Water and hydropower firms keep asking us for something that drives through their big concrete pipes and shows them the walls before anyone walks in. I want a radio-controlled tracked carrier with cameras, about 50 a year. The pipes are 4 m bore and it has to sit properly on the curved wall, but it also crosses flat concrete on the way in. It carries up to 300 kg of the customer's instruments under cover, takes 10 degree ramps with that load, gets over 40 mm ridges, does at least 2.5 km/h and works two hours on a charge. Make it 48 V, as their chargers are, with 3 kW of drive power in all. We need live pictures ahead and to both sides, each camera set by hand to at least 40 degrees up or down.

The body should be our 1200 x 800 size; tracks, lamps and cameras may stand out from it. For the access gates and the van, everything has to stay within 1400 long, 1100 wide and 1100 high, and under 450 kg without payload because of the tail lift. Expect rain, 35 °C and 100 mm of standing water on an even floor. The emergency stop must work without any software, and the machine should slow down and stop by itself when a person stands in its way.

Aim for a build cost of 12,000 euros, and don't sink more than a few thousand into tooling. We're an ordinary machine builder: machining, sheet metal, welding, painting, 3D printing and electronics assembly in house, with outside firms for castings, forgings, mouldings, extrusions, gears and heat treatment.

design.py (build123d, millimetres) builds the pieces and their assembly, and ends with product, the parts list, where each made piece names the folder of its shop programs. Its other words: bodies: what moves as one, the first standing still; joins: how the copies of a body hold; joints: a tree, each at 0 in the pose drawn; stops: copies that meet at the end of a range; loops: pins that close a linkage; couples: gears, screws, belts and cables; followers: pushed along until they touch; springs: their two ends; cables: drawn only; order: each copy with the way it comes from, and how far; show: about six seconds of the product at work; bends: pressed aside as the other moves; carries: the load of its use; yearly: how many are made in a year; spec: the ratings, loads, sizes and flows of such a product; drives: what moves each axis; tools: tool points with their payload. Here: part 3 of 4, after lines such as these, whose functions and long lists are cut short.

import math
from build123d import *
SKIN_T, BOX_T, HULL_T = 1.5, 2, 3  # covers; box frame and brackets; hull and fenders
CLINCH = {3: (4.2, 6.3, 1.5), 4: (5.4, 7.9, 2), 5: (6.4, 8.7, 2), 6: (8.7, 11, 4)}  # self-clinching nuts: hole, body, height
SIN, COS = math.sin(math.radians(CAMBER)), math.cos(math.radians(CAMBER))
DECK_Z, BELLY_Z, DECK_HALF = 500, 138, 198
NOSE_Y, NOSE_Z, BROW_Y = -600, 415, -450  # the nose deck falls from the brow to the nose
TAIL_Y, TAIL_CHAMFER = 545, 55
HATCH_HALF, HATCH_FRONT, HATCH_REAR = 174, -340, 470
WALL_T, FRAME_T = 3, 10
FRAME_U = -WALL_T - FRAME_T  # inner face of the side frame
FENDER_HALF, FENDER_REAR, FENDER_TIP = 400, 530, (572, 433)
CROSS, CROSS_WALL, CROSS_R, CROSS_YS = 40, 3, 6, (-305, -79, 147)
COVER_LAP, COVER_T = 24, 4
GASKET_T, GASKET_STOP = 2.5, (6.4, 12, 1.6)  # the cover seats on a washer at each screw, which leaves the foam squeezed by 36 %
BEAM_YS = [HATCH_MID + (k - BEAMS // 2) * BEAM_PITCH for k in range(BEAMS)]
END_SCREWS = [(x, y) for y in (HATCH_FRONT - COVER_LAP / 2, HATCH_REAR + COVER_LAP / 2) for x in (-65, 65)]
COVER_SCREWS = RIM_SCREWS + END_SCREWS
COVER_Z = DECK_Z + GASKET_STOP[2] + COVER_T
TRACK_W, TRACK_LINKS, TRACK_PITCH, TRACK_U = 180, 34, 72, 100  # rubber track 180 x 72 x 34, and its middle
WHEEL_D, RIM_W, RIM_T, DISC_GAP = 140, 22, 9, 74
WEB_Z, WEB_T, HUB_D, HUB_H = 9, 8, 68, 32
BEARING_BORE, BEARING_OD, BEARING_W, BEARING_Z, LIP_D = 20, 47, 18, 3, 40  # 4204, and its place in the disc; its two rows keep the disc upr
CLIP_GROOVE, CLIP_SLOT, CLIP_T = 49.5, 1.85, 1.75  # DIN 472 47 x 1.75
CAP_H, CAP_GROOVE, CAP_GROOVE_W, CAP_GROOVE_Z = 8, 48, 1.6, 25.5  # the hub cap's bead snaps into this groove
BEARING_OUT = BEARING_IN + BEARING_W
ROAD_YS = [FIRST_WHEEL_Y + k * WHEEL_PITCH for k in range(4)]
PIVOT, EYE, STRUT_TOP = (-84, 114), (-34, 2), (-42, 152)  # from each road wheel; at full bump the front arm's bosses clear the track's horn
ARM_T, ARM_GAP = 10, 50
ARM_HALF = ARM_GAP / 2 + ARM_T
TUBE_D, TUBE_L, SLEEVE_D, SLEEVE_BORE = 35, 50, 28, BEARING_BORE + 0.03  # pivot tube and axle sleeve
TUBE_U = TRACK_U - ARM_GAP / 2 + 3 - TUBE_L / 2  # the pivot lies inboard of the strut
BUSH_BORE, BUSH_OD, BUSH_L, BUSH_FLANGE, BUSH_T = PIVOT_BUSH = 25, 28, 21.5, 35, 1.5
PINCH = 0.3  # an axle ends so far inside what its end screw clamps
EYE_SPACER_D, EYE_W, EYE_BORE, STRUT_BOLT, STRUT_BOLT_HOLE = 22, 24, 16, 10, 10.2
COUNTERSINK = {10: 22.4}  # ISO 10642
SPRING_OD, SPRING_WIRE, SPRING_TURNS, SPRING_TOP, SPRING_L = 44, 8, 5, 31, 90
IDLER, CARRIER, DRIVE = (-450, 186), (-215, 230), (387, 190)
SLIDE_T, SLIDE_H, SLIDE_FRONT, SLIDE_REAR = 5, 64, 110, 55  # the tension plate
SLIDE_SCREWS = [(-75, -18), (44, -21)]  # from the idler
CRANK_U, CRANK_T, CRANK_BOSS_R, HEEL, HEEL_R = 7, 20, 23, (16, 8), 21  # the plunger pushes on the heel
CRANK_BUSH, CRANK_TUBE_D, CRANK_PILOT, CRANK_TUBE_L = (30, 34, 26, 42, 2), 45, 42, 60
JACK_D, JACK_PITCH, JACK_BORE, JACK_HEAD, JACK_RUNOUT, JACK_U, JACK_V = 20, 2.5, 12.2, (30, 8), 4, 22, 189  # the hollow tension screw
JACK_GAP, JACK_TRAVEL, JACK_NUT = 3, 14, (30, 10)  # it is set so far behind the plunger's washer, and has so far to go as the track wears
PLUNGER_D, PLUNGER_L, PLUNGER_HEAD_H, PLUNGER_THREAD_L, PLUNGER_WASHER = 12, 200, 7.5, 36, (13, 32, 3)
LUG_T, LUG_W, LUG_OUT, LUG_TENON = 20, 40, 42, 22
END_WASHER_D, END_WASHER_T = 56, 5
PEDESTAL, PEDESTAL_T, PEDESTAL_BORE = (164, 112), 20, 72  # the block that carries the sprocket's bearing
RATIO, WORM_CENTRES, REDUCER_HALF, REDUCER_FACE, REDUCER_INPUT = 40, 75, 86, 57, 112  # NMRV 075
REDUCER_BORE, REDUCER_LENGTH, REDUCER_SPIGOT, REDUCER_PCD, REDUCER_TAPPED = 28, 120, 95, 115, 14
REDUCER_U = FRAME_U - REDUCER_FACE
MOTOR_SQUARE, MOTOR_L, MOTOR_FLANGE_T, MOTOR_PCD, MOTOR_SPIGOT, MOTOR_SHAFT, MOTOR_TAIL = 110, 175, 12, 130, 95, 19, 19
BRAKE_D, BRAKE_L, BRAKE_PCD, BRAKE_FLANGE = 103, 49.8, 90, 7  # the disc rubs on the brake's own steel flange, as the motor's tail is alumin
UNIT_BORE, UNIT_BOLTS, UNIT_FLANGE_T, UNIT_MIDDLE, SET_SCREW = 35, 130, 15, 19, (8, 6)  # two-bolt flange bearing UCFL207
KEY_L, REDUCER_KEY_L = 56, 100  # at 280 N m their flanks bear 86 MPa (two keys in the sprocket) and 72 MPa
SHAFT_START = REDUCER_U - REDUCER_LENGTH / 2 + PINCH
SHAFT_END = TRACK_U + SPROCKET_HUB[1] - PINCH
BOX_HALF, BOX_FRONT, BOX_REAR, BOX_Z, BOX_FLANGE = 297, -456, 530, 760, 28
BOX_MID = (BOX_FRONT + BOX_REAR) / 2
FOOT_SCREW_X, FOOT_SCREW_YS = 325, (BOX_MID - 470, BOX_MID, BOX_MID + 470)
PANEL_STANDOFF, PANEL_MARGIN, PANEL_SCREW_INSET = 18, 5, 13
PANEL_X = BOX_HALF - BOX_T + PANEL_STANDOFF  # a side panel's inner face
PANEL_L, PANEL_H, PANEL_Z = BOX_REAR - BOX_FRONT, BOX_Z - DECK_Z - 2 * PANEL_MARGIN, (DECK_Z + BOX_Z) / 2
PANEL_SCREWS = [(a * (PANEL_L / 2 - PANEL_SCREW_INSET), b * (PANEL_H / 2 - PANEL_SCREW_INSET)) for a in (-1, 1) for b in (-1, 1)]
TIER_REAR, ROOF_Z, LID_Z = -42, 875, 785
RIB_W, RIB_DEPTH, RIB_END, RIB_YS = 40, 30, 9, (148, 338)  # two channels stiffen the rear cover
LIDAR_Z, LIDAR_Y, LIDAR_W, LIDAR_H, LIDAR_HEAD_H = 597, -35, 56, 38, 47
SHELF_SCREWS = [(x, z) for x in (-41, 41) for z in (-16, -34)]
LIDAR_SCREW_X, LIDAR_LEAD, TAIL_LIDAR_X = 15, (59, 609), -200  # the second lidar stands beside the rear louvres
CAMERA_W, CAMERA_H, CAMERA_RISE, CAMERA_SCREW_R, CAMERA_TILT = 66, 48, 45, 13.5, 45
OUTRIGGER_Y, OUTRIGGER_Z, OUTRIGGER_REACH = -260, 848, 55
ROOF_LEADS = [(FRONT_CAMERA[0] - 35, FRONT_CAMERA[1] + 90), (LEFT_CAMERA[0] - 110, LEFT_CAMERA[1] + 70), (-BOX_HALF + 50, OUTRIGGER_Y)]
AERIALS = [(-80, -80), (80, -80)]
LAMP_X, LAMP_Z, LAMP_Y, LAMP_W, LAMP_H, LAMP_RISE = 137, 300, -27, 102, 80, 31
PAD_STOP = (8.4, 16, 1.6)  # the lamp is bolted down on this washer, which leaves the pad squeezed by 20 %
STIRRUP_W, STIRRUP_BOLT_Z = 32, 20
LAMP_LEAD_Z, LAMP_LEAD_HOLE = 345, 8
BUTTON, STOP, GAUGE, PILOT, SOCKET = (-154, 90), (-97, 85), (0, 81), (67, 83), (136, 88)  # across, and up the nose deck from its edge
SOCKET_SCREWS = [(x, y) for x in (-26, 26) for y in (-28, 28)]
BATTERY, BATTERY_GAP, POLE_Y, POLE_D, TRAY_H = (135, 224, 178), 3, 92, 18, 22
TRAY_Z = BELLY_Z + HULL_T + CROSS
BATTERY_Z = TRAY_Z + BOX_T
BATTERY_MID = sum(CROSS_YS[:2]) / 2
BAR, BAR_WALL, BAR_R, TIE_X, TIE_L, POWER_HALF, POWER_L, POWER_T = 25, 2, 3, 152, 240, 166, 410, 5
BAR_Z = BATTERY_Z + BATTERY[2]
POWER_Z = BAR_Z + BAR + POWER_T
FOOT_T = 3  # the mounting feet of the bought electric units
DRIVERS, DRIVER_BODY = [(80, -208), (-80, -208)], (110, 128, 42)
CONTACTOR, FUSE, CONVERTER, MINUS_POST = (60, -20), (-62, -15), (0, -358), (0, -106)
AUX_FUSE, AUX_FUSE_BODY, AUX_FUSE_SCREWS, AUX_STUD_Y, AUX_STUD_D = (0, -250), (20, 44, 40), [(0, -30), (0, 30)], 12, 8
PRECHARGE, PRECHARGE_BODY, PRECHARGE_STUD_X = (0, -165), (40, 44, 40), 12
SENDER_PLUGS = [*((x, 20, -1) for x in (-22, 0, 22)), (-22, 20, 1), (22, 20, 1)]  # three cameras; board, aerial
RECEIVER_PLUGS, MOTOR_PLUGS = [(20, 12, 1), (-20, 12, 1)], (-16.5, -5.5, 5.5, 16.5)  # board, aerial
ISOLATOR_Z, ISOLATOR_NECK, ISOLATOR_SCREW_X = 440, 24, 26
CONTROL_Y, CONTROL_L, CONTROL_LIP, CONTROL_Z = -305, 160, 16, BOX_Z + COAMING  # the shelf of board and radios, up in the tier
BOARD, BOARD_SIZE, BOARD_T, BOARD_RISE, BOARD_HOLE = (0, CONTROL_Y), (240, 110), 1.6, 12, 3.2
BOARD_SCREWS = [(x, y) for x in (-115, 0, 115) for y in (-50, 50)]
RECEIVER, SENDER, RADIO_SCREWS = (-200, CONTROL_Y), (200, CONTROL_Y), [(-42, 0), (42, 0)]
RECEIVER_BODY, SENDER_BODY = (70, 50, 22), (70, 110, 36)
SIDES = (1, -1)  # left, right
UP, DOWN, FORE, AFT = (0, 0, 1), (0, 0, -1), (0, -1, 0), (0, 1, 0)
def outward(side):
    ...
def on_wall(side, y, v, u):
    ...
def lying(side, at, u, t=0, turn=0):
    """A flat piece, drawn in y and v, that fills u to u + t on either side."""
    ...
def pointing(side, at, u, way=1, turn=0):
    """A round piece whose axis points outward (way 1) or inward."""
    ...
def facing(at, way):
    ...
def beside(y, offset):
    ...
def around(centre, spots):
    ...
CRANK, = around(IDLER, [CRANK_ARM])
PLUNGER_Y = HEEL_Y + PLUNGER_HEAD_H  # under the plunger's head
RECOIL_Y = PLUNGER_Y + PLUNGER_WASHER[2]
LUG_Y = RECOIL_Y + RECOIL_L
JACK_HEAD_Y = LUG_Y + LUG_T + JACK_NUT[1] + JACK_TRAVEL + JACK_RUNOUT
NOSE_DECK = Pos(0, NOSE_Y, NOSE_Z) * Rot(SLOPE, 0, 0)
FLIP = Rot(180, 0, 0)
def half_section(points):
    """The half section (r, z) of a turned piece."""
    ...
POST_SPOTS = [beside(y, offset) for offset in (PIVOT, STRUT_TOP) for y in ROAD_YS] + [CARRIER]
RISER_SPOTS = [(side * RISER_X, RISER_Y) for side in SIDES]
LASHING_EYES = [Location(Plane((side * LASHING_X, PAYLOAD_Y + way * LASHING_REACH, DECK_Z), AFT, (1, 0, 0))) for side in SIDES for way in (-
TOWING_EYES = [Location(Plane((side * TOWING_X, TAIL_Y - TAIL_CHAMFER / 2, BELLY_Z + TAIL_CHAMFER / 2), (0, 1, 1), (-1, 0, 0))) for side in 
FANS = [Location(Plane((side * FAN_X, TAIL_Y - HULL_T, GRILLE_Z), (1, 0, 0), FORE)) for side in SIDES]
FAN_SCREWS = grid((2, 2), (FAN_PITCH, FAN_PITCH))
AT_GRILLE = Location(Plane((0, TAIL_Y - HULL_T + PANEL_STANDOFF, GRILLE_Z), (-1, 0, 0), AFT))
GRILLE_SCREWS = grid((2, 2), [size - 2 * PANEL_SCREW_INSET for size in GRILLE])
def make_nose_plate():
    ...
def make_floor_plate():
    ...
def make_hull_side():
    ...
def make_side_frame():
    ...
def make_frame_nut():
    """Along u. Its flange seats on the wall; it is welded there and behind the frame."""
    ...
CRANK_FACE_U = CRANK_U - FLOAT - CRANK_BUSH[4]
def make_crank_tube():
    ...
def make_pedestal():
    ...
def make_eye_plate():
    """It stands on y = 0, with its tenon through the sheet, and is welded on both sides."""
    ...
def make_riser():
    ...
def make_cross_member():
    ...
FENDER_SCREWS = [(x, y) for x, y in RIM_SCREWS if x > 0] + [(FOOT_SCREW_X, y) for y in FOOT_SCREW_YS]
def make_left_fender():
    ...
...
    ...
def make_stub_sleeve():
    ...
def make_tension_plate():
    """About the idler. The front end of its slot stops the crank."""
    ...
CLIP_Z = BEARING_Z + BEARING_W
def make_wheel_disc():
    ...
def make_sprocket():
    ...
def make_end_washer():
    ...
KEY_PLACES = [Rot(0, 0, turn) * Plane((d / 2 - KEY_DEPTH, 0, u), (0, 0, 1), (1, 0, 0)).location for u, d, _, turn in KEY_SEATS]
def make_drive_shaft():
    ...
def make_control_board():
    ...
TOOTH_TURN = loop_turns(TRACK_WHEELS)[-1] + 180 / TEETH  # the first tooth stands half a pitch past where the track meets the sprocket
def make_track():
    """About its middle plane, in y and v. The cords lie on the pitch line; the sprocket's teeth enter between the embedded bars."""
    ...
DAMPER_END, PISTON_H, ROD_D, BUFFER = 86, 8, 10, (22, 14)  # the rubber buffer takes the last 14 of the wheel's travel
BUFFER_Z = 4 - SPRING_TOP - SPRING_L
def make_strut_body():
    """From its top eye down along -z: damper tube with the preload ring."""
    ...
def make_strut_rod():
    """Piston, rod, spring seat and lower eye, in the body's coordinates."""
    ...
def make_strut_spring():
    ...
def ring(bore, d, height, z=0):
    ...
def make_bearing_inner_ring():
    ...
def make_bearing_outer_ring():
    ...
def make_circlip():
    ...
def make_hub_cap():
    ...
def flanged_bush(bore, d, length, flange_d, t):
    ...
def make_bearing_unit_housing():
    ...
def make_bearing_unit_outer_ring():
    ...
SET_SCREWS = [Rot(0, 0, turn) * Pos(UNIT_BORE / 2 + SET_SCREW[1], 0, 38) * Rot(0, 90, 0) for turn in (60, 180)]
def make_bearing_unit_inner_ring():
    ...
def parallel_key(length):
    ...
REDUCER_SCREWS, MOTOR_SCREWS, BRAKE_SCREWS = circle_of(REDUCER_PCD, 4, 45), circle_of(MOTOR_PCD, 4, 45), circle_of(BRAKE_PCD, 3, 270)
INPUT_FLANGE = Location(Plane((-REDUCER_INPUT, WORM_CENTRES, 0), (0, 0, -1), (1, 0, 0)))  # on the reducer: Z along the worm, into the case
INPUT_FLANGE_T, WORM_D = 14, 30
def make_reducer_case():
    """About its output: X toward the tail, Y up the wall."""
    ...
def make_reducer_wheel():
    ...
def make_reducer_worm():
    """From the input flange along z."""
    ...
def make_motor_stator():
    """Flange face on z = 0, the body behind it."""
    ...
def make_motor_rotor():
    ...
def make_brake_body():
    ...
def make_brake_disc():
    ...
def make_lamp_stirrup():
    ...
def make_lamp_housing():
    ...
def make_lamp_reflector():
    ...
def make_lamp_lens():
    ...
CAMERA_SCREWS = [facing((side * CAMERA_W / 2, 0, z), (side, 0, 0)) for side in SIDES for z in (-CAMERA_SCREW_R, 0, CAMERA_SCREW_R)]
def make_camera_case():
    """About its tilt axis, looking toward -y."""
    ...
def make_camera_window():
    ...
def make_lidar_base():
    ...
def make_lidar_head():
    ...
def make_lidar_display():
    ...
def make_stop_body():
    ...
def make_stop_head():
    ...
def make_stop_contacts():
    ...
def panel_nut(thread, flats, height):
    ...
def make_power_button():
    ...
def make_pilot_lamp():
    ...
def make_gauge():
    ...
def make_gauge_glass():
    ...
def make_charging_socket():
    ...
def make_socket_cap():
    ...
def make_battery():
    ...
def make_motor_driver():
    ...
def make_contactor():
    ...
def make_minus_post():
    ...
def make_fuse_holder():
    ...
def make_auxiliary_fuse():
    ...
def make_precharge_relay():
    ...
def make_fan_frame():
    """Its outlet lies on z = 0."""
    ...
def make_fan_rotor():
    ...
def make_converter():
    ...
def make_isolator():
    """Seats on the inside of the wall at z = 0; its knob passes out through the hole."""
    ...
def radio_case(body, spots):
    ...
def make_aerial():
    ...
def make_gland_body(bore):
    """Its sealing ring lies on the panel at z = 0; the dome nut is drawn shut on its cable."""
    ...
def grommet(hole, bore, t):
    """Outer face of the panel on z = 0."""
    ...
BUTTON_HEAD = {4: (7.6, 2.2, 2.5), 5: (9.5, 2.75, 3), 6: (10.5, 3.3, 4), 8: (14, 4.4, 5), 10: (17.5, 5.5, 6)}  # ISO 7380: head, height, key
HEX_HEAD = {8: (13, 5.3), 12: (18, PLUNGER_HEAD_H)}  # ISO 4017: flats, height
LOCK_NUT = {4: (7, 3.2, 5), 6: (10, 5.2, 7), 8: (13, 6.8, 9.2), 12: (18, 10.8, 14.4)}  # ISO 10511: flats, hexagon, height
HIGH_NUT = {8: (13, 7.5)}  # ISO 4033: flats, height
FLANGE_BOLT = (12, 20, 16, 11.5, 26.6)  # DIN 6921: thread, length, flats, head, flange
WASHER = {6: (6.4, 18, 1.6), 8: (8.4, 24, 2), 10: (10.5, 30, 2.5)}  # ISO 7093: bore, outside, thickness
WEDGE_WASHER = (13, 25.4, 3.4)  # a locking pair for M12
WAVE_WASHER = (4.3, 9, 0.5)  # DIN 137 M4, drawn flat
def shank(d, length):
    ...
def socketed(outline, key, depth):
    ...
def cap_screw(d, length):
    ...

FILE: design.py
def button_screw(d, length):
    head, high, key = BUTTON_HEAD[d]
    return socketed(shank(d, length) + [(head / 2, 0), (head / 2, 0.15 * high), (0.45 * head, 0.45 * high), (0.36 * head, 0.78 * high), (0.24 * head, high), (0, high)], key, 0.6 * high)


def countersunk_screw(d, length):
    head = COUNTERSINK[d]
    return socketed(shank(d, length)[:-1] + [(d / 2, (d - head) / 2), (head / 2, 0), (0, 0)], BUTTON_HEAD[d][2], 0.44 * d)


def make_fan_screw():
    """A pan-head tapping screw, 5.5 x 13."""
    with BuildPart() as screw:
        revolve(half_section([(0, -13), (0.55, -13), (2.75, -8.6), (2.75, 0), (5.2, 0), (5.2, 2.6), (3.5, 4.5), (0, 4.5)]), Axis.Z)
        with Locations((0, 0, 4.5)), PolarLocations(0, 2, angular_range=180):
            Box(5.5, 1.1, 5, mode=Mode.SUBTRACT)
    return screw.part


def set_screw(d, length):
    return socketed([(0, -length), (0.4 * d, -length), (d / 2, 0.1 * d - length), (d / 2, 0), (0, 0)], d / 2, 0.39 * d)


def threaded_rod(d, length):
    with BuildPart() as rod:
        revolve(half_section(shank(d, length) + [(0, 0)]), Axis.Z)
    return rod.part


def hex_bolt(d, length):
    flats, high = HEX_HEAD[d]
    with BuildPart() as bolt:
        revolve(half_section(shank(d, length) + [(0, 0)]), Axis.Z)
        with BuildSketch():
            RegularPolygon(flats / 2, 6, major_radius=False)
        extrude(amount=high)
    return bolt.part


def make_idler_bolt():
    d, length, flats, high, flange_d = FLANGE_BOLT
    with BuildPart() as bolt:
        revolve(half_section(shank(d, length) + [(flange_d / 2, 0), (flange_d / 2, 1.8), (flats / 2, 4), (0, 4)]), Axis.Z)
        with BuildSketch():
            RegularPolygon(flats / 2, 6, major_radius=False)
        extrude(amount=high)
    return bolt.part


def lock_nut(d):
    flats, hexagon, high = LOCK_NUT[d]
    with BuildPart() as nut:
        add(panel_nut(d, flats, hexagon))
        add(ring(d, 0.92 * flats, high))
    return nut.part


def washer(size):
    return ring(*WASHER[size])


def clinch_nut(d):
    hole, body, high = CLINCH[d]
    with BuildPart() as nut:
        add(ring(d, body, high))
        add(ring(d, hole, 0.9, -0.9))
    return nut.part


# ================================================================ where the copies stand
STATIONS = [(side, y) for side in SIDES for y in ROAD_YS]
STUBS = [(side, at) for side in SIDES for at in (IDLER, CARRIER)]
HUBS = [(side, (y, 0)) for side, y in STATIONS] + STUBS
DISCS = [(side, at, way) for side, at in HUBS for way in (1, -1)]  # outer, inner
CAPPED = [disc for disc in DISCS if disc[2] > 0 or disc[1][1] == 0]  # a stub axle passes through its inner disc
SCREWED = [disc for disc in CAPPED if disc[1] != IDLER]
FRAME_NUTS = [pointing(side, at, 0) for side in SIDES for at in POST_SPOTS]
HULL_NUTS = [(side * x, y) for side in SIDES for x, y in FENDER_SCREWS] + END_SCREWS


def on_disc(discs, z):
    return [pointing(side, at, TRACK_U + way * (DISC_GAP / 2 + z), way) for side, at, way in discs]


def on_stations(offset, u, way=1):
    return [pointing(side, beside(y, offset), u, way) for side, y in STATIONS]


def on_drives(u, way=1, offsets=((0, 0),), turn=0):
    return [pointing(side, (DRIVE[0] + y, DRIVE[1] + v), u, way, turn) for side in SIDES for y, v in offsets]


def on_cranks(u, way=1):
    return [pointing(side, CRANK, u, way) for side in SIDES]


def on_each(places, spots, z=0):
    return [place * Pos(*spot, z) for place in places for spot in spots]


def level(spots, z):
    return [Pos(x, y, z) for x, y in spots]


def under(places, t):
    """Places for what seats on the far face of a sheet t thick."""
    return [place * Pos(0, 0, -t) * FLIP for place in places]


def raised(places, z):
    return [place * Pos(0, 0, z) for place in places]


AXLE_ENDS = on_disc(SCREWED, CLIP_Z) + on_stations(STRUT_TOP, TRACK_U + EYE_HALF)
STRUT_LEAN = math.degrees(math.atan2(EYE[0] - STRUT_TOP[0], STRUT_TOP[1] - EYE[1]))
STRUTS = [lying(side, beside(y, STRUT_TOP), TRACK_U, turn=STRUT_LEAN) * Plane((0, 0, 0), (0, 0, 1), (0, 1, 0)).location for side, y in STATIONS]
REDUCERS = [lying(side, DRIVE, REDUCER_U) for side in SIDES]
MOTORS = [reducer * INPUT_FLANGE for reducer in REDUCERS]
BRAKES = [motor * Pos(0, 0, -MOTOR_L) * Rot(0, 180, 0) for motor in MOTORS]
SHAFTS = on_drives(0, turn=TOOTH_TURN)
SHAFT_ENDS = on_drives(SHAFT_END + PINCH) + on_drives(SHAFT_START - PINCH, -1) + on_cranks(CRANK_END_U, -1)
BOLT_SPOTS = [(way * UNIT_BOLTS / 2, 0) for way in SIDES]
JACK_LINES = [Location(Plane(on_wall(side, 0, JACK_V, JACK_U), (-side * SIN, 0, COS), (0, 1, 0))) for side in SIDES]
PLUNGER_NUT_Y = PLUNGER_Y + PLUNGER_L - 19
LAMP_SHELVES = [Pos(side * LAMP_X, NOSE_Y, LAMP_Z) for side in SIDES]
LAMPS = [shelf * Pos(0, LAMP_Y, PAD_STOP[2]) for shelf in LAMP_SHELVES]
LAMP_PIVOTS = [lamp * facing((STIRRUP_W / 2, 0, STIRRUP_BOLT_Z), (1, 0, 0)) for lamp in LAMPS]
AT_STOP, AT_BUTTON, AT_GAUGE, AT_PILOT, AT_SOCKET = (NOSE_DECK * Pos(*spot) for spot in (STOP, BUTTON, GAUGE, PILOT, SOCKET))
AT_ISOLATOR = Location(Plane((0, TAIL_Y - HULL_T, ISOLATOR_Z), (1, 0, 0), (0, 1, 0)))
BATTERY_X, BATTERY_Y = ((size + BATTERY_GAP) / 2 for size in BATTERY[:2])
BATTERY_SPOTS = [(side * BATTERY_X, BATTERY_MID + way * BATTERY_Y) for way in (-1, 1) for side in SIDES]
PANELS = [Location(Plane((side * PANEL_X, BOX_MID, PANEL_Z), (0, side, 0), (side, 0, 0))) for side in SIDES]
SHELF_SPOTS = [front_facing(x, LIDAR_Z + z) for x, z in SHELF_SCREWS]
LIDARS = [shelf * Pos(0, LIDAR_Y, 0) for shelf in LIDAR_SHELVES]  # front, tail
LID_SPOTS = TIER_SCREW_SPOTS + LID_SCREW_SPOTS
LID_LUGS = [Location(Plane((spot.position.X, spot.position.Y, BOX_Z), spot.z_axis.direction.cross(Vector(0, 0, 1)), (0, 0, 1))) * Pos(0, -SKIN_T, 0) for spot in LID_SPOTS]

CAMERAS = [*raised(CAMERA_MOUNTS[:2], CAMERA_RISE), Pos(-BOX_HALF - OUTRIGGER_REACH, OUTRIGGER_Y, OUTRIGGER_Z + OUTRIGGER_REACH) * Rot(0, 0, -90)]
CAMERA_CLAMPS = raised([camera * screw for camera in CAMERAS for screw in CAMERA_SCREWS], BOX_T)
BOARD_SPOTS = around(BOARD, BOARD_SCREWS)
BOARD_Z = CONTROL_Z - SKIN_T + BOARD_RISE
PAN_SPOTS = on_each(PANELS, PANEL_SCREWS) + on_each([AT_GRILLE], GRILLE_SCREWS)


def copies(piece, places):
    return [place * piece for place in places]


if __name__ == "__main__":
    assembly = Compound(children=[
        Pos() * make_floor_plate(),  # Floor plate-1
        Pos() * make_nose_plate(),  # Nose plate-1
        *copies(make_hull_side(), [lying(side, (0, 0), -WALL_T, WALL_T) for side in SIDES]),  # Hull side
        *copies(make_side_frame(), [lying(side, (0, 0), FRAME_U, FRAME_T) for side in SIDES]),  # Side frame
        *copies(make_cross_member(), [Pos(0, y, TRAY_Z - CROSS / 2) for y in CROSS_YS]),  # Cross member
        Pos(0, BATTERY_MID, TRAY_Z) * make_battery_tray(),  # Battery tray-1
        *copies(make_tray_divider(), [Location(Plane((0, BATTERY_MID, BATTERY_Z), UP, (0, way, 0))) for way in SIDES]),  # Tray divider
        Pos() * make_left_fender(),  # Left fender-1
        Pos() * make_right_fender(),  # Right fender-1
        *copies(make_fender_skirt(), [Plane.YZ.offset(x).location for x in (FENDER_HALF - HULL_T, -FENDER_HALF)]),  # Fender skirt
        *copies(make_tension_lug(), [Location(Plane(on_wall(side, LUG_Y + LUG_T / 2 * (1 - side), JACK_V, 0), (-side * SIN, 0, COS), (0, side, 0))) for side in SIDES]),  # Tension lug
        *copies(make_lamp_shelf(), LAMP_SHELVES),  # Lamp shelf
        *copies(make_frame_nut(), FRAME_NUTS),  # Frame nut
        *copies(make_crank_tube(), on_cranks(0)),  # Crank tube
        *copies(make_pedestal(), [lying(side, DRIVE, 0, PEDESTAL_T) for side in SIDES]),  # Pedestal
        *copies(make_eye_plate(), LASHING_EYES + TOWING_EYES),  # Eye plate
        *copies(make_riser(), level(RISER_SPOTS, DECK_Z - HULL_T)),  # Riser
        *copies(panel_nut(8, *HIGH_NUT[8]), level(TIE_SPOTS, TRAY_Z)),  # Anchor nut
        *copies(clinch_nut(6), under(level(HULL_NUTS, DECK_Z), HULL_T)),  # Hull nut

        *copies(make_reducer_case(), REDUCERS),  # Reducer case
        *copies(make_reducer_wheel(), [reducer * Rot(0, 0, TOOTH_TURN) for reducer in REDUCERS]),  # Reducer wheel
        *copies(make_reducer_worm(), MOTORS),  # Reducer worm
        *copies(cap_screw(8, 45), on_drives(PEDESTAL_T, offsets=REDUCER_SCREWS)),  # Reducer screw
        *copies(make_motor_stator(), MOTORS),  # Motor stator
        *copies(make_motor_rotor(), MOTORS),  # Motor rotor
        *copies(cap_screw(8, 25), under(on_each(MOTORS, MOTOR_SCREWS), MOTOR_FLANGE_T)),  # Motor screw
        *copies(make_brake_body(), BRAKES),  # Brake body
        *copies(make_brake_disc(), raised(BRAKES, BRAKE_FLANGE)),  # Brake disc
        *copies(cap_screw(5, 60), on_each(BRAKES, BRAKE_SCREWS, BRAKE_L)),  # Brake screw
        *copies(make_bearing_unit_housing(), on_drives(PEDESTAL_T)),  # Bearing unit housing
        *copies(make_bearing_unit_outer_ring(), on_drives(PEDESTAL_T)),  # Bearing unit outer ring
        *copies(make_bearing_unit_inner_ring(), on_drives(PEDESTAL_T)),  # Bearing unit inner ring
        *copies(set_screw(*SET_SCREW), [place * screw for place in on_drives(PEDESTAL_T) for screw in SET_SCREWS]),  # Set screw
        *copies(ring(*WEDGE_WASHER), on_drives(PEDESTAL_T + UNIT_FLANGE_T, offsets=BOLT_SPOTS)),  # Bearing unit washer
        *copies(hex_bolt(12, 35), on_drives(PEDESTAL_T + UNIT_FLANGE_T + WEDGE_WASHER[2], offsets=BOLT_SPOTS)),  # Bearing unit bolt
        *copies(make_drive_shaft(), SHAFTS),  # Drive shaft
        *copies(parallel_key(REDUCER_KEY_L), [shaft * KEY_PLACES[0] for shaft in SHAFTS]),  # Reducer key
        *copies(parallel_key(KEY_L), [shaft * place for shaft in SHAFTS for place in KEY_PLACES[1:]]),  # Key
        *copies(make_sprocket(), raised(SHAFTS, TRACK_U)),  # Sprocket
        *copies(make_end_washer(), SHAFT_ENDS),  # End washer
        *copies(button_screw(10, 20), raised(SHAFT_ENDS, END_WASHER_T)),  # End screw

        *copies(make_pivot_post(), on_stations(PIVOT, 0)),  # Pivot post
        *copies(make_strut_post(), on_stations(STRUT_TOP, 0)),  # Strut post
        *copies(washer(10), on_stations(PIVOT, TUBE_U + PIVOT_HALF)),  # Pivot washer
        *copies(button_screw(10, 16), on_stations(PIVOT, TUBE_U + PIVOT_HALF + WASHER[10][2])),  # Pivot screw
        *copies(make_arm_plate(), [lying(side, (y, 0), TRACK_U - ARM_HALF, ARM_T) for side, y in STATIONS]),  # Arm plate
        *copies(make_arm_cheek(), [lying(1, (y, 0), TRACK_U + ARM_GAP / 2, ARM_T) for y in ROAD_YS]),  # Arm cheek
        *copies(make_right_arm_cheek(), [lying(-1, (y, 0), TRACK_U + ARM_GAP / 2, ARM_T) for y in ROAD_YS]),  # Right arm cheek
        *copies(make_pivot_tube(), on_stations(PIVOT, TUBE_U)),  # Pivot tube
        *copies(flanged_bush(*PIVOT_BUSH), [pointing(side, beside(y, PIVOT), TUBE_U + way * TUBE_L / 2, way) for side, y in STATIONS for way in (1, -1)]),  # Pivot bush
        *copies(make_axle_sleeve(), on_stations((0, 0), TRACK_U)),  # Axle sleeve
        *copies(make_wheel_axle(), on_stations((0, 0), TRACK_U)),  # Wheel axle
        *copies(make_strut_body(), STRUTS),  # Strut body
        *copies(make_strut_rod(), STRUTS),  # Strut rod
        *copies(make_strut_spring(), raised(STRUTS, -SPRING_TOP - SPRING_L)),  # Strut spring
        *copies(ring(ROD_D, *BUFFER), raised(STRUTS, BUFFER_Z)),  # Strut buffer
        *copies(make_strut_sleeve(), on_stations(EYE, TRACK_U)),  # Strut sleeve
        *copies(make_eye_spacer(), [pointing(side, beside(y, EYE), TRACK_U + way * (EYE_HALF + EYE_SPACER_L / 2)) for side, y in STATIONS for way in (1, -1)]),  # Eye spacer
        *copies(countersunk_screw(STRUT_BOLT, 2 * ARM_HALF), on_stations(EYE, TRACK_U + ARM_HALF)),  # Strut bolt
        *copies(make_idler_axle(), [pointing(side, IDLER, 0) for side in SIDES]),  # Idler axle
        *copies(make_carrier_axle(), [pointing(side, CARRIER, 0) for side in SIDES]),  # Carrier axle
        *copies(make_idler_spacer(), [pointing(side, IDLER, 0) for side in SIDES]),  # Idler spacer
        *copies(make_stub_sleeve(), [pointing(side, at, TRACK_U) for side, at in STUBS]),  # Stub sleeve
        *copies(make_idler_bolt(), [pointing(side, IDLER, TRACK_U + BEARING_OUT) for side in SIDES]),  # Idler bolt
        *copies(make_tension_plate(), [lying(side, IDLER, 0, SLIDE_T) for side in SIDES]),  # Tension plate
        *copies(button_screw(8, 20), [pointing(side, at, SLIDE_T) for side in SIDES for at in around(IDLER, SLIDE_SCREWS)]),  # Plate screw
        *copies(make_idler_crank(), [lying(side, IDLER, CRANK_U, CRANK_T) for side in SIDES]),  # Idler crank
        *copies(make_crank_shaft(), on_cranks(0)),  # Crank shaft
        *copies(flanged_bush(*CRANK_BUSH), on_cranks(CRANK_FACE_U) + on_cranks(CRANK_FACE_U - CRANK_TUBE_L, -1)),  # Crank bush
        *copies(make_tension_screw(), raised(JACK_LINES, JACK_HEAD_Y)),  # Tension screw
        *copies(panel_nut(JACK_D, *JACK_NUT), raised(JACK_LINES, LUG_Y + LUG_T)),  # Tension locknut
        *copies(make_tension_spring(), raised(JACK_LINES, RECOIL_Y)),  # Tension spring
        *copies(hex_bolt(PLUNGER_D, PLUNGER_L), under(JACK_LINES, -PLUNGER_Y)),  # Plunger
        *copies(make_plunger_washer(), raised(JACK_LINES, PLUNGER_Y)),  # Plunger washer
        *copies(lock_nut(PLUNGER_D), raised(JACK_LINES, PLUNGER_NUT_Y)),  # Plunger nut
        *copies(make_wheel_disc(), on_disc(DISCS, 0)),  # Wheel disc
        *copies(make_bearing_outer_ring(), on_disc(DISCS, BEARING_Z)),  # Bearing outer ring
        *copies(make_bearing_inner_ring(), on_disc(DISCS, BEARING_Z)),  # Bearing inner ring
        *copies(make_circlip(), on_disc(DISCS, CLIP_Z + (CLIP_SLOT - CLIP_T) / 2)),  # Circlip
        *copies(washer(8), AXLE_ENDS),  # Axle washer
        *copies(button_screw(8, 16), raised(AXLE_ENDS, WASHER[8][2])),  # Axle screw
        *copies(make_hub_cap(), on_disc(CAPPED, HUB_H - CAP_H)),  # Hub cap
        *copies(make_track(), [lying(side, (0, 0), TRACK_U) for side in SIDES]),  # Track

        *copies(make_lamp_pad(), LAMP_SHELVES),  # Lamp pad
        *copies(ring(*PAD_STOP), raised(LAMPS, -PAD_STOP[2])),  # Lamp washer
        *copies(make_lamp_stirrup(), LAMPS),  # Lamp stirrup
        *copies(hex_bolt(8, 20), raised(LAMPS, 2)),  # Lamp bolt
        *copies(lock_nut(8), under(LAMPS, PAD_STOP[2] + HULL_T)),  # Lamp nut
        *copies(make_lamp_housing(), LAMPS),  # Lamp housing
        *copies(make_lamp_reflector(), LAMPS),  # Lamp reflector
        *copies(make_lamp_lens(), LAMPS),  # Lamp lens
        *copies(cap_screw(6, 40), LAMP_PIVOTS),  # Lamp screw
        *copies(lock_nut(6), under(LAMP_PIVOTS, STIRRUP_W)),  # Lamp screw nut
        *copies(grommet(LAMP_LEAD_HOLE, 5, HULL_T), [front_facing(side * LAMP_X, LAMP_LEAD_Z, NOSE_Y) for side in SIDES]),  # Lamp grommet
        AT_STOP * make_stop_body(),  # Stop body-1
        AT_STOP * make_stop_head(),  # Stop head-1
        *copies(ring(22, 29, 6), under([AT_STOP], HULL_T)),  # Stop nut
        AT_STOP * make_stop_contacts(),  # Stop contacts-1
        AT_BUTTON * make_power_button(),  # Power button-1
        *copies(panel_nut(22, 25, 4), under([AT_BUTTON], HULL_T)),  # Power button nut
        AT_PILOT * make_pilot_lamp(),  # Pilot lamp-1
        *copies(panel_nut(12, 14, 3), under([AT_PILOT], HULL_T)),  # Pilot lamp nut
        AT_GAUGE * make_gauge(),  # Battery gauge-1
        AT_GAUGE * Pos(0, 0, 2) * make_gauge_glass(),  # Gauge glass-1
        AT_SOCKET * make_charging_socket(),  # Charging socket-1
        AT_SOCKET * make_socket_cap(),  # Socket cap-1
        *copies(button_screw(4, 12), on_each([AT_SOCKET], SOCKET_SCREWS, 4)),  # Socket screw
        *copies(lock_nut(4), under(on_each([AT_SOCKET], SOCKET_SCREWS), HULL_T)),  # Socket nut

        *copies(make_battery(), level(BATTERY_SPOTS, BATTERY_Z)),  # Battery
        *copies(make_clamp_bar(), [Pos(0, y, BAR_Z + BAR / 2) for y in CROSS_YS[:2]]),  # Clamp bar
        Pos(0, 0, BAR_Z + BAR) * make_power_shelf(),  # Power shelf-1
        *copies(threaded_rod(8, TIE_L), level(TIE_SPOTS, POWER_Z + 14)),  # Tie rod
        *copies(lock_nut(8), level(TIE_SPOTS, POWER_Z)),  # Tie nut
        *copies(make_motor_driver(), level(DRIVERS, POWER_Z)),  # Motor driver
        Pos(*CONTACTOR, POWER_Z) * make_contactor(),  # Contactor-1
        Pos(*FUSE, POWER_Z) * make_fuse_holder(),  # Fuse holder-1
        Pos(*AUX_FUSE, POWER_Z) * make_auxiliary_fuse(),  # Auxiliary fuse-1
        Pos(*PRECHARGE, POWER_Z) * make_precharge_relay(),  # Precharge relay-1
        Pos(*CONVERTER, POWER_Z) * make_converter(),  # Converter-1
        Pos(*MINUS_POST, POWER_Z) * make_minus_post(),  # Minus post-1
        *copies(cap_screw(5, 8), level(POWER_SPOTS, POWER_Z + FOOT_T)),  # Unit screw
        AT_ISOLATOR * make_isolator(),  # Isolator-1
        *copies(button_screw(5, 12), on_each([AT_ISOLATOR], [(side * ISOLATOR_SCREW_X, 0) for side in SIDES], HULL_T)),  # Isolator screw
        *copies(make_fan_frame(), FANS),  # Fan frame
        *copies(make_fan_rotor(), FANS),  # Fan rotor
        *copies(make_fan_screw(), under(on_each(FANS, FAN_SCREWS), HULL_T)),  # Fan screw
        AT_GRILLE * Pos(0, 0, HULL_T - PANEL_STANDOFF) * make_grille_gasket(),  # Grille gasket-1
        AT_GRILLE * make_tail_grille(),  # Tail grille-1
        Pos(0, 0, DECK_Z - (GASKET_T - GASKET_STOP[2]) / 2) * make_deck_gasket(),  # Deck gasket-1
        *copies(ring(*GASKET_STOP), level(COVER_SCREWS, DECK_Z)),  # Gasket stop
        Pos(0, 0, COVER_Z - COVER_T) * make_deck_cover(),  # Deck cover-1
        *copies(make_deck_beam(), [Pos(0, y, COVER_Z - COVER_T - BAR / 2) for y in BEAM_YS]),  # Deck beam
        *copies(button_screw(6, 16), level(COVER_SCREWS, COVER_Z)),  # Cover screw

        Pos() * make_box_front(),  # Box front-1
        Pos() * make_box_rear(),  # Box rear-1
        *copies(make_box_side(), [Pos(side * BOX_HALF, BOX_MID, DECK_Z) * Rot(0, 0, 90 - 90 * side) for side in SIDES]),  # Box side
        *copies(make_lid_lug(), LID_LUGS),  # Lid lug
        Pos(0, 0, CONTROL_Z) * make_control_shelf(),  # Control shelf-1
        *copies(ring(3, CLINCH[3][0], BOARD_RISE), level(BOARD_SPOTS, BOARD_Z - BOARD_RISE)),  # Board standoff
        Pos(*BOARD, BOARD_Z) * make_control_board(),  # Control board-1
        *copies(cap_screw(3, 8), level(BOARD_SPOTS, BOARD_Z + BOARD_T)),  # Board screw
        *copies(clinch_nut(4), under(level(RADIO_SPOTS, CONTROL_Z), SKIN_T)),  # Radio nut
        Pos(*RECEIVER, CONTROL_Z) * radio_case(RECEIVER_BODY, RECEIVER_PLUGS),  # Receiver-1
        Pos(*SENDER, CONTROL_Z) * radio_case(SENDER_BODY, SENDER_PLUGS),  # Video sender-1
        *copies(cap_screw(4, 8), level(RADIO_SPOTS, CONTROL_Z + FOOT_T)),  # Radio screw
        *copies(button_screw(6, 10), [Pos(side * FOOT_SCREW_X, y, DECK_Z + BOX_T) for side in SIDES for y in FOOT_SCREW_YS]),  # Foot screw
        *copies(ring(6, CLINCH[6][0], PANEL_STANDOFF), raised(PAN_SPOTS, -PANEL_STANDOFF)),  # Panel standoff
        *copies(clinch_nut(6), under(LID_SPOTS, SKIN_T + BOX_T)),  # Lug nut
        *copies(clinch_nut(5), under(SHELF_SPOTS, BOX_T) + under(BRACKET_SPOTS, SKIN_T) + under(TAIL_SPOTS, BOX_T)),  # Clinch nut
        *copies(make_panel_gasket(), raised(PANELS, BOX_T - PANEL_STANDOFF)),  # Panel gasket
        PANELS[0] * make_left_panel(),  # Left panel-1
        PANELS[1] * make_right_panel(),  # Right panel-1
        Pos() * make_upper_tier(),  # Upper tier-1
        Pos() * make_rear_cover(),  # Rear cover-1
        *copies(make_cover_rib(), [Pos(0, y, LID_Z - SKIN_T) for y in RIB_YS]),  # Cover rib
        *copies(washer(6), raised(PAN_SPOTS, SKIN_T) + LID_SPOTS),  # Panel washer
        *copies(button_screw(6, 12), raised(raised(PAN_SPOTS, SKIN_T) + LID_SPOTS, WASHER[6][2])),  # Panel screw
        *copies(button_screw(5, 10), raised(SHELF_SPOTS + BRACKET_SPOTS + TAIL_SPOTS, BOX_T)),  # Bracket screw
        *copies(make_lidar_shelf(), LIDAR_SHELVES),  # Lidar shelf
        *copies(make_lidar_base(), LIDARS),  # Lidar base
        *copies(make_lidar_head(), raised(LIDARS, LIDAR_H)),  # Lidar head
        *copies(make_lidar_display(), LIDARS),  # Lidar display
        *copies(button_screw(4, 10), under(on_each(LIDARS, [(side * LIDAR_SCREW_X, 0) for side in SIDES]), BOX_T)),  # Lidar screw
        *copies(grommet(20, 5, BOX_T), [front_facing(*LIDAR_LEAD), TAIL_LEAD]),  # Lidar grommet
        *copies(make_camera_bracket(), CAMERA_MOUNTS[:2]),  # Camera bracket
        CAMERA_MOUNTS[2] * make_outrigger_bracket(),  # Outrigger bracket-1
        *copies(make_camera_case(), CAMERAS),  # Camera case
        *copies(make_camera_window(), CAMERAS),  # Camera window
        *copies(ring(*WAVE_WASHER), CAMERA_CLAMPS),  # Camera washer
        *copies(button_screw(4, 8), raised(CAMERA_CLAMPS, WAVE_WASHER[2])),  # Camera screw
        *copies(make_gland_body(5.2), level(ROOF_LEADS, ROOF_Z)),  # Gland body
        *copies(panel_nut(12, 18, 5), under(level(ROOF_LEADS, ROOF_Z), SKIN_T)),  # Gland nut
        *copies(make_aerial(), level(AERIALS, ROOF_Z)),  # Aerial
        *copies(panel_nut(12, 14, 3), under(level(AERIALS, ROOF_Z), SKIN_T)),  # Aerial nut
    ])


# ================================================================ the product
YELLOW, BLACK = "#f2b411 paint", "#2b2b2d paint"
SIDE_NAMES = ("left", "right")


def made(finish, material, *names):
    return {name: {"folder": name.lower().replace(" ", "_"), "material": material, "finish": finish} for name in names}


def unit(sold_as, **parts):
    """The parts of one bought unit: name=(material, finish, grams, threads...)."""
    return {name.replace("_", " "): {"bought": sold_as, "material": material, "finish": finish, "grams": grams, **({"threads": threads} if threads else {})} for name, (material, finish, grams, *threads) in parts.items()}


def standard(finish=None, **sizes):
    return {name.replace("_", " "): {"bought": size, **({"finish": finish} if finish else {})} for name, size in sizes.items()}


def thread(d, pitch, start, end, male=False):
    return {"male": male, "d": d, "pitch": pitch, "from": list(start), "to": list(end)}


def named(piece, *indices):
    """Copies of a piece, counted from 0."""
    return [f"{piece}-{k + 1}" for k in indices]


def block(piece, k, size):
    return named(piece, *range(k * size, (k + 1) * size))


def every(piece, count):
    return block(piece, 0, count)


def of(k, *pieces):
    return [f"{piece}-{k + 1}" for piece in pieces]


def put(names, way=None, travel=30, **more):
    return {"put": names, **({"from": tuple(way), "travel": travel} if way else {}), **more}


def lowered(names, at, way, travel):
    """Into the hull through its hatch, and then home against the given way."""
    free = Vector(at) + Vector(way) * travel
    over = Vector(min(100, max(-100, free.X)), min(HATCH_REAR - 60, max(HATCH_FRONT + 60, free.Y)), free.Z)
    return put(names, path=[tuple(move) for move in (Vector(way) * travel, over - free, Vector(0, 0, DECK_Z + 60 - free.Z)) if move.length > 1])


def axis_of(place):
    return place.z_axis.direction


def hinge(name, on, place, **more):
    return {"name": name, "type": "hinge", "on": on, "moves": name, "at": tuple(place.position), "axis": tuple(axis_of(place)), **more}


PIECES = {
    **made(YELLOW, "mild steel S235", "Floor plate", "Nose plate", "Cross member", "Battery tray", "Tray divider", "Left fender", "Right fender", "Fender skirt", "Deck beam"),
    **made(YELLOW, "structural steel S355", "Hull side", "Side frame", "Tension lug", "Lamp shelf", "Deck cover"),
    **made(YELLOW, "steel DC01", "Box front", "Box rear", "Box side", "Lid lug", "Left panel", "Right panel", "Upper tier", "Rear cover", "Lidar shelf"),
    **made(BLACK, "steel DC01", "Camera bracket", "Outrigger bracket"),
    **made(BLACK, "structural steel S690QL", "Arm plate"),  # a stone under the inner disc alone bends it at 360 MPa
    **made(BLACK, "structural steel S355", "Arm cheek", "Pivot tube", "Axle sleeve"),
    **made("zinc steel", "mild steel S235", "Clamp bar", "End washer"),
    **made("aluminium", "aluminium 5052-H32", "Power shelf"),
    **made("blackened steel", "structural steel S355", "Tension plate"),
    **made("blackened steel", "alloy steel 42CrMo4", "Pivot post", "Strut post", "Idler axle", "Idler spacer", "Carrier axle", "Stub sleeve", "Drive shaft", "Wheel axle", "Strut sleeve"),
    **made("bright steel", "stainless steel 303", "Eye spacer"),
    **made("#3a3a3c paint", "cast steel", "Wheel disc"),
    **made(BLACK, "alloy steel 42CrMo4", "Sprocket"),  # its casting grade, G42CrMo4
    **made("black rubber", "rubber EPDM", "Lamp pad"),
    **made("black foam", "foam", "Deck gasket"),  # closed-cell EPDM
    **made("green", "FR4", "Control board"),
    **made(YELLOW, "structural steel S355", "Frame nut", "Crank tube", "Pedestal", "Eye plate"),
    **made(YELLOW, "mild steel S235", "Riser"),
    **made(YELLOW, "steel DC01", "Control shelf", "Cover rib", "Tail grille"),
    **made(BLACK, "structural steel S355", "Right arm cheek", "Idler crank", "Crank shaft"),
    **made("zinc steel", "structural steel S355", "Tension screw", "Plunger washer"),
    **made(BLACK, "spring steel", "Tension spring"),
    **made("black foam", "foam", "Panel gasket", "Grille gasket"),  # self-adhesive closed-cell EPDM
    **unit("endless rubber track 180 x 72 x 34, steel cords and bars", Track=("rubber", "#33312d rubber", 20000)),

    **unit("worm gearbox reducer NMRV 075, 40:1, hollow output 28, with lip seals",
           Reducer_case=("aluminium A380", "#9aa3ab paint", 5300, *(thread(8, 1.25, (x, y, side * REDUCER_FACE), (x, y, side * (REDUCER_FACE - REDUCER_TAPPED))) for x, y in REDUCER_SCREWS for side in SIDES),
                         *(thread(8, 1.25, (-REDUCER_INPUT, WORM_CENTRES + y, x), (INPUT_FLANGE_T - REDUCER_INPUT, WORM_CENTRES + y, x)) for x, y in MOTOR_SCREWS)),
           Reducer_wheel=("phosphor bronze", "bronze", 2700), Reducer_worm=("case-hardening steel 16MnCr5", "bright steel", 1000)),
    **unit("brushless motor 48 V 1500 W 3000 rpm 4.8 N m, frame 110, Hall sensors, thermistor and brake seat",
           Motor_stator=("aluminium 6063-T6", "black paint", 4900, *(thread(5, 0.8, (x, y, -MOTOR_L), (x, y, 12 - MOTOR_L)) for x, y in BRAKE_SCREWS)), Motor_rotor=("steel C45", "bright steel", 2300)),
    **unit("spring-applied brake 8 N m, 24 V 25 W, bore 19, with flange", Brake_body=("mild steel S235", "zinc steel", 1787), Brake_disc=("steel hub, aluminium disc with linings", "black linings", 144)),
    **unit("two-bolt flange bearing, size 207, sealed, for a 35 shaft with set screws", Bearing_unit_housing=("cast iron", BLACK, 770),
           Bearing_unit_outer_ring=("bearing steel 100Cr6", "bright steel", 264),
           Bearing_unit_inner_ring=("bearing steel 100Cr6", "bright steel", 216, *(thread(8, 1.25, screw.position, screw.position - axis_of(screw) * SET_SCREW[1]) for screw in SET_SCREWS))),
    **unit("coil-over damper strut, 150 between eyes, 27 stroke, with rubber bump buffer and spring 175 N/mm, free length 97",
           Strut_body=("steel C45", "chrome", 300), Strut_rod=("hardened shaft steel", "chrome", 190), Strut_spring=("spring steel", "black paint", 260), Strut_buffer=("rubber", "black rubber", 5)),
    **unit("double-row ball bearing 4204, 20 x 47 x 18, sealed", Bearing_outer_ring=("bearing steel 100Cr6", "bright steel", 90), Bearing_inner_ring=("bearing steel 100Cr6", "bright steel", 50)),
    **unit("hex flange bolt M12 x 20, class 10.9, DIN 6921", Idler_bolt=("bolt steel 23MnB4", "zinc steel", 41, thread(12, 1.75, (0, 0, 0), (0, 0, -FLANGE_BOLT[1]), True))),
    **unit("hexagon bolt ISO 4014 M12 x 200, class 8.8", Plunger=("bolt steel 23MnB4", "zinc steel", 192, thread(PLUNGER_D, 1.75, (0, 0, PLUNGER_THREAD_L - PLUNGER_L), (0, 0, -PLUNGER_L), True))),
    **unit("high hexagon nut ISO 4033 M8, unplated, for welding", Anchor_nut=("cold-heading steel C10C", YELLOW, 5.6, thread(8, 1.25, (0, 0, 0), (0, 0, HIGH_NUT[8][1])))),
    **unit("wedge-locking washer pair M12, 13 x 25.4 x 3.4", Bearing_unit_washer=("steel C45", "zinc steel", 9)),
    **unit("parallel key DIN6885 A 8 x 7 x 56, steel C45", Key=("steel C45", "bright steel", 24)),
    **unit("parallel key DIN6885 A 8 x 7 x 100, steel C45", Reducer_key=("steel C45", "bright steel", 43)),
    **unit("flanged composite bush 25 x 28 x 21.5, flange 35", Pivot_bush=("mild steel strip with sintered bronze and PTFE lining", "tin-plated steel", 24)),
    **unit("flanged composite bush 30 x 34 x 26, flange 42", Crank_bush=("mild steel strip with sintered bronze and PTFE lining", "tin-plated steel", 46)),
    **unit("bore circlip DIN 472 47 x 1.75, groove 49.5 x 1.85", Circlip=("spring steel", "blackened spring steel", 6.5)),
    **unit("snap-in bore end cap 47 x 10", Hub_cap=("PA6", "#4a4a4c plastic", 7)),
    **unit("large washer ISO7093 M6, 18 x 1.6, black zinc", Panel_washer=("mild steel", "black steel", 2.8)),
    **unit("large washer ISO7093 M8, 24 x 2, zinc steel", Axle_washer=("mild steel", "zinc steel", 6.2)),
    **unit("large washer ISO7093 M10, 30 x 2.5, zinc steel", Pivot_washer=("mild steel", "zinc steel", 12.2)),
    **unit("LED work lamp 9 to 32 V 18 W, IP67, with stirrup", Lamp_housing=("aluminium A380", "black paint", 300), Lamp_reflector=("PC", "chrome", 25), Lamp_lens=("PC", "clear", 15),
           Lamp_stirrup=("stainless steel 304", "bright steel", 30)),
    **unit("emergency stop button 22 mm, 40 mm head, twist release, 2 NC, 10 A", Stop_body=("PA6", "yellow plastic", 14, thread(22, 1.5, (0, 0, -13), (0, 0, -0.5), True)), Stop_head=("PA6", "#d23a32 plastic", 14),
           Stop_nut=("PA6", "grey plastic", 4, thread(22, 1.5, (0, 0, 0), (0, 0, 6))), Stop_contacts=("PA6", "grey plastic", 28)),
    **unit("panel push button 22 mm, latching, 5 A, stainless", Power_button=("stainless steel 304", "bright steel", 40, thread(22, 1, (0, 0, -22), (0, 0, -0.5), True)), Power_button_nut=("brass", "nickel", 5, thread(22, 1, (0, 0, 0), (0, 0, 4)))),
    **unit("panel indicator lamp 12 mm, LED, 24 V DC", Pilot_lamp=("brass", "chrome", 9, thread(12, 0.75, (0, 0, -22), (0, 0, -0.5), True)), Pilot_lamp_nut=("brass", "nickel", 1.4, thread(12, 0.75, (0, 0, 0), (0, 0, 3)))),
    **unit("panel battery gauge 48 V, LCD, snap-in", Battery_gauge=("ABS", "black plastic", 30), Gauge_glass=("PC", "#8c8488 plastic", 1)),
    **unit("flanged charging socket 48 V 20 A with sprung cap", Charging_socket=("PA6", "black plastic", 60), Socket_cap=("PA6", "black plastic", 20)),
    **unit("sealed lead-acid battery 12 V 52 Ah, 224 x 135 x 178", Battery=("ABS", "#3b4a5a plastic", 14500)),
    **unit("brushless motor driver 48 V, 40 A rated, 80 A peak, with a 24 V enable input", Motor_driver=("aluminium 6063-T6", "aluminium", 950)),
    **unit("DC contactor 48 V 150 A, coil 24 V 6 W, with mirror contact", Contactor=("PA6-GF30", "black plastic", 400)),
    **unit("precharge relay 48 V with 47 ohm 50 W resistor and 5 A fuse, coil 24 V 1.5 W", Precharge_relay=("aluminium 6063-T6", "aluminium", 140)),
    **unit("axial fan 120 x 120 x 38, 24 V, 185 m3/h", Fan_frame=("PBT-GF30", "black plastic", 180), Fan_rotor=("PBT-GF30", "dark grey plastic", 124)),
    **unit("insulated junction post M8, 250 A", Minus_post=("PA6-GF30", "black plastic", 45)),
    **unit("fuse block 58 V with a 100 A main fuse and a 20 A fuse on its charging tap", Fuse_holder=("PC", "dark red plastic", 130)),
    **unit("fuse holder with 10 A fuse, 58 V", Auxiliary_fuse=("PA6-GF30", "black plastic", 40)),
    **unit("DC converter 48 V to 24 V 10 A, potted, fused, with enable input", Converter=("aluminium A380", "aluminium", 290)),
    **unit("battery isolator switch 48 V 200 A, with brass inserts in its flange", Isolator=("PA6-GF30", "red plastic", 150, *(thread(5, 0.8, (side * ISOLATOR_SCREW_X, 0, 0), (side * ISOLATOR_SCREW_X, 0, -10)) for side in SIDES))),
    **unit("radio control receiver 2.4 GHz, 5 V 0.5 W, serial output, fail-safe", Receiver=("ABS", "black plastic", 60)),
    **unit("video and data sender 5.8 GHz, 4 inputs, 24 V 10 W", Video_sender=("aluminium 6063-T6", "aluminium", 320)),
    **unit("through-hole stub aerial with nut", Aerial=("TPU", "black plastic", 35, thread(12, 1, (0, 0, -12), (0, 0, -0.5), True)), Aerial_nut=("brass", "nickel", 1.4, thread(12, 1, (0, 0, 0), (0, 0, 3)))),
    **unit("2D lidar scanner 9 to 28 V 3 W, with switching outputs for a warning zone and a stop zone", Lidar_base=("aluminium A380", "#7d8078 paint", 130, *(thread(4, 0.7, (side * LIDAR_SCREW_X, 0, 0), (side * LIDAR_SCREW_X, 0, 10)) for side in SIDES)),
           Lidar_head=("PC", "#1d1b20 plastic", 40), Lidar_display=("PC", "black plastic", 1)),
    **unit("vehicle camera with sun hood and infrared lamps, 24 V 3 W, IP68",
           Camera_case=("aluminium A380", "#232324 paint", 230, *(thread(4, 0.7, screw.position, screw.position - axis_of(screw) * 7.5) for screw in CAMERA_SCREWS)), Camera_window=("glass", "#8a8a8e glass", 6)),
    **unit("black nylon gland M12 x 1.5 with sealing ring and locknut, IP68, shut on a 5 mm cable", Gland_body=("PA6", "black plastic", 3.9, thread(12, 1.5, (0, 0, -7), (0, 0, 0), True)), Gland_nut=("PA6", "black plastic", 1, thread(12, 1.5, (0, 0, 0), (0, 0, 5)))),
    **{name: {"bought": f"rubber grommet, hole {hole}, panel {t}", "material": "rubber", "finish": "black rubber", "flexible": True}
       for name, hole, t in (("Lamp grommet", LAMP_LEAD_HOLE, HULL_T), ("Lidar grommet", 20, BOX_T))},
    **standard(Reducer_screw="ISO4762 M8x45", Motor_screw="ISO4762 M8x25", Brake_screw="ISO4762 M5x60", Bearing_unit_bolt="ISO4017 M12x35", End_screw="ISO7380 M10x20",
               Pivot_screw="ISO7380 M10x16", Strut_bolt="ISO10642 M10x70", Plunger_nut="ISO7040 M12", Tension_locknut="ISO4035 M20", Axle_screw="ISO7380 M8x16", Set_screw="ISO4026 M8x6",
               Lamp_bolt="ISO4017 M8x20", Lamp_washer="ISO7089 M8", Lamp_nut="ISO7040 M8", Lamp_screw_nut="ISO7040 M6", Socket_nut="ISO10511 M4",
               Tie_rod="ROD M8x240", Tie_nut="ISO7040 M8", Unit_screw="ISO4762 M5x8", Isolator_screw="ISO7380 M5x12", Cover_screw="ISO7380 M6x16", Gasket_stop="ISO7089 M6", Hull_nut="CLINCH M6",
               Board_standoff="STANDOFF M3x12", Board_screw="ISO4762 M3x8", Radio_screw="ISO4762 M4x8", Foot_screw="ISO7380 M6x10", Panel_standoff="STANDOFF M6x18",
               Lug_nut="CLINCH M6", Clinch_nut="CLINCH M5", Lidar_screw="ISO7380 M4x10", Camera_washer="DIN137 M4", Radio_nut="CLINCH M4", Fan_screw="TAPPING 5.5x13"),
    **standard("bright steel", Bracket_screw="ISO7380 M5x10", Camera_screw="ISO7380 M4x8", Lamp_screw="ISO4762 M6x40", Socket_screw="ISO7380 M4x12"),
    **standard("black steel", Panel_screw="ISO7380 M6x12", Plate_screw="ISO7380 M8x20"),
}
# Every screw, post and tie rod in drives, running gear and hull that has no lock nut or washer goes in with medium threadlocker, but for the idlers' clamp bolts

BODIES = {"hull": ["Floor plate-1"]}
JOINTS, JOINS, STOPS, LOOPS, COUPLES, FOLLOWERS, SPRINGS, DRIVES, ORDER = ([] for _ in range(9))


def join(kind, first, *others):
    JOINS.extend([first, other, kind] for other in others)


# ---------------------------------------------------------------- hull: MIG welded in a fixture, then tapped and coated
FENDERS = ["Left fender-1", "Right fender-1"]
RIMS = {FENDERS[0]: block("Hull nut", 0, len(FENDER_SCREWS)), FENDERS[1]: block("Hull nut", 1, len(FENDER_SCREWS)),
        "Nose plate-1": block("Hull nut", len(FENDER_SCREWS), 2), "Floor plate-1": block("Hull nut", len(FENDER_SCREWS) + 1, 2)}


def clinched(sheet, *hardware):
    """A sheet with the nuts and standoffs that are pressed into it before it is welded, each lot from its own side."""
    for lot, _ in hardware:
        join("press", sheet, *lot)
    return {"group": f"{sheet} clinched", "steps": [put([sheet]), *(put(lot, way, 25) for lot, way in hardware)]}


def laid(sheets, *way):
    return put([f"@{sheet} clinched" for sheet in sheets], *way)


ORDER += [clinched(sheet, (nuts, DOWN), *[(block("Panel standoff", 2, 4), FORE)] * (sheet == "Floor plate-1")) for sheet, nuts in RIMS.items()]
for k, side in enumerate(SIDES):
    wall, frame, nuts = *of(k, "Hull side", "Side frame"), block("Frame nut", k, len(POST_SPOTS))
    member, anchors = f"Cross member-{k + 1}", block("Anchor nut", k, 2)
    join("weld", wall, frame, "Floor plate-1", "Nose plate-1", FENDERS[k], *of(k, "Pedestal", "Crank tube", "Tension lug"), *nuts)
    join("weld", frame, *every("Cross member", 3), *of(k, "Crank tube"), *nuts)
    join("weld", member, *anchors)
    join("weld", FENDERS[k], *of(k, "Fender skirt"), *block("Eye plate", k, 2))
    join("weld", "Nose plate-1", *of(k, "Lamp shelf", "Riser"))
    ORDER += [{"group": f"{SIDE_NAMES[k]} wall", "steps": [put([wall]), put([frame], -outward(side)), put(nuts, outward(side), 60), put(of(k, "Crank tube"), -outward(side)),
                                                           put(of(k, "Tension lug", "Pedestal"), outward(side), 50)]},
              {"group": f"tray bearer {k + 1}", "steps": [put([member]), put(anchors, UP)]}]
join("weld", "Floor plate-1", "Nose plate-1", *every("Cross member", 3), *block("Eye plate", 2, 2))
join("weld", "Battery tray-1", *every("Cross member", 2), *every("Tray divider", 2))
ORDER += [laid(["Floor plate-1"]), put(["@tray bearer 1", "@tray bearer 2", "Cross member-3"], UP, 60), put(["Battery tray-1"], UP, 60), put(every("Tray divider", 2), UP),
          *(put([f"@{name} wall"], (side, 0, 0), 100) for name, side in zip(SIDE_NAMES, SIDES)), laid(["Nose plate-1"], FORE, 200),
          laid(FENDERS, UP, 100), *(put(of(k, "Fender skirt"), (side, 0, 0)) for k, side in enumerate(SIDES)), put(every("Lamp shelf", 2), FORE),
          put(every("Eye plate", 4) + every("Riser", 2), UP), put(block("Eye plate", 2, 2), TOWING_EYES[0].y_axis.direction)]

# ---------------------------------------------------------------- cooling
# Air comes in by the box's louvres, goes down the risers, over batteries, drivers and gear motors, and out by the two fans: about 130 m3/h.
# With the hull's skin that carries off the 1300 W lost at rated load with a rise of 22 K, and the charging gas too.
FAN_NAMES = [f"{name} fan" for name in SIDE_NAMES]
for k, name in enumerate(FAN_NAMES):
    BODIES[name] = of(k, "Fan rotor")
    JOINTS += [hinge(name, "hull", FANS[k] * Pos(0, 0, 15))]
    ORDER += [lowered(of(k, "Fan frame", "Fan rotor"), FANS[k].position, FORE, 130), put(block("Fan screw", k, 4), AFT)]
join("glue", "Floor plate-1", "Grille gasket-1")
ORDER += [put(["Grille gasket-1"], AFT), put(["Tail grille-1"], AFT)]

# ---------------------------------------------------------------- drives
for k, (name, side) in enumerate(zip(SIDE_NAMES, SIDES)):
    out, sprocket, rotor, shaft = outward(side), f"{name} sprocket", f"{name} rotor", f"Drive shaft-{k + 1}"
    BODIES[sprocket] = of(k, "Sprocket", "Drive shaft", "Reducer wheel", "Reducer key", "Bearing unit inner ring") + named("End washer", k, k + 2) + named("End screw", k, k + 2) + block("Key", k, 2) + block("Set screw", k, 2)
    BODIES[rotor] = of(k, "Motor rotor", "Reducer worm", "Brake disc")
    JOINTS += [hinge(sprocket, "hull", lying(side, DRIVE, TRACK_U)), hinge(rotor, "hull", MOTORS[k])]
    COUPLES += [{"follows": rotor, "drive": sprocket, "ratio": RATIO, "between": of(k, "Reducer worm", "Reducer wheel"), "unit": True}]
    DRIVES += [{"joint": sprocket, "by": of(k, "Motor stator", "Motor rotor"), "rated": 140, "peak": 280, "speed": 450, "brake": True}]  # 4.8 N m x 40 x 0.73; 3000 rpm / 40
    ORDER += [{"group": f"{name} gear motor", "steps": [put(of(k, "Reducer case", "Reducer wheel", "Reducer worm")), put(of(k, "Motor stator", "Motor rotor"), FORE, 60), put(block("Motor screw", k, 4), FORE),
                                                        put(of(k, "Brake body", "Brake disc"), FORE, 40), put(block("Brake screw", k, 3), FORE, 65)]},
              put([f"@{name} gear motor"], path=[tuple(out * -90), (0, -20, 0), (0, 0, 450)]), put(block("Reducer screw", k, 4), out, 60),
              {"group": f"{name} shaft", "steps": [put([shaft]), put(of(k, "Reducer key"), SHAFTS[k].x_axis.direction, 10)]},
              put([f"@{name} shaft"], out, 170), *(lowered(of(k + 2, piece), on_wall(side, *DRIVE, SHAFT_START), -out, 80) for piece in ("End washer", "End screw")),
              put(of(k, "Bearing unit housing", "Bearing unit outer ring", "Bearing unit inner ring"), out, 130), put(block("Bearing unit washer", k, 2), out), put(block("Bearing unit bolt", k, 2), out, 40),
              *(put(named("Set screw", 2 * k + n), axis_of(on_drives(0)[k] * screw), 10) for n, screw in enumerate(SET_SCREWS)),
              *(put(named("Key", 2 * k + n), SHAFTS[k].x_axis.direction * way, 10) for n, way in enumerate(SIDES)), put(of(k, "Sprocket"), out, 70), put(of(k, "End washer"), out), put(of(k, "End screw"), out)]

# ---------------------------------------------------------------- wheels: each disc turns on its own bearing
HUB_NAMES = [f"{name} arm {n + 1}" for name in SIDE_NAMES for n in range(len(ROAD_YS))] + [f"{name} {stub}" for name in SIDE_NAMES for stub in ("tension", "carrier")]
HUB_BODIES = ["hull" if name.endswith("carrier") else name for name in HUB_NAMES]
WHEEL_NAMES = [f"{hub.replace('arm', 'wheel').replace('tension', 'idler')} {face}" for hub in HUB_NAMES for face in ("outer", "inner")]
WHEEL_JOINTS = []


def axle_end(disc):
    return of(SCREWED.index(disc), "Axle washer", "Axle screw") if disc in SCREWED else of(SIDES.index(disc[0]), "Idler bolt")
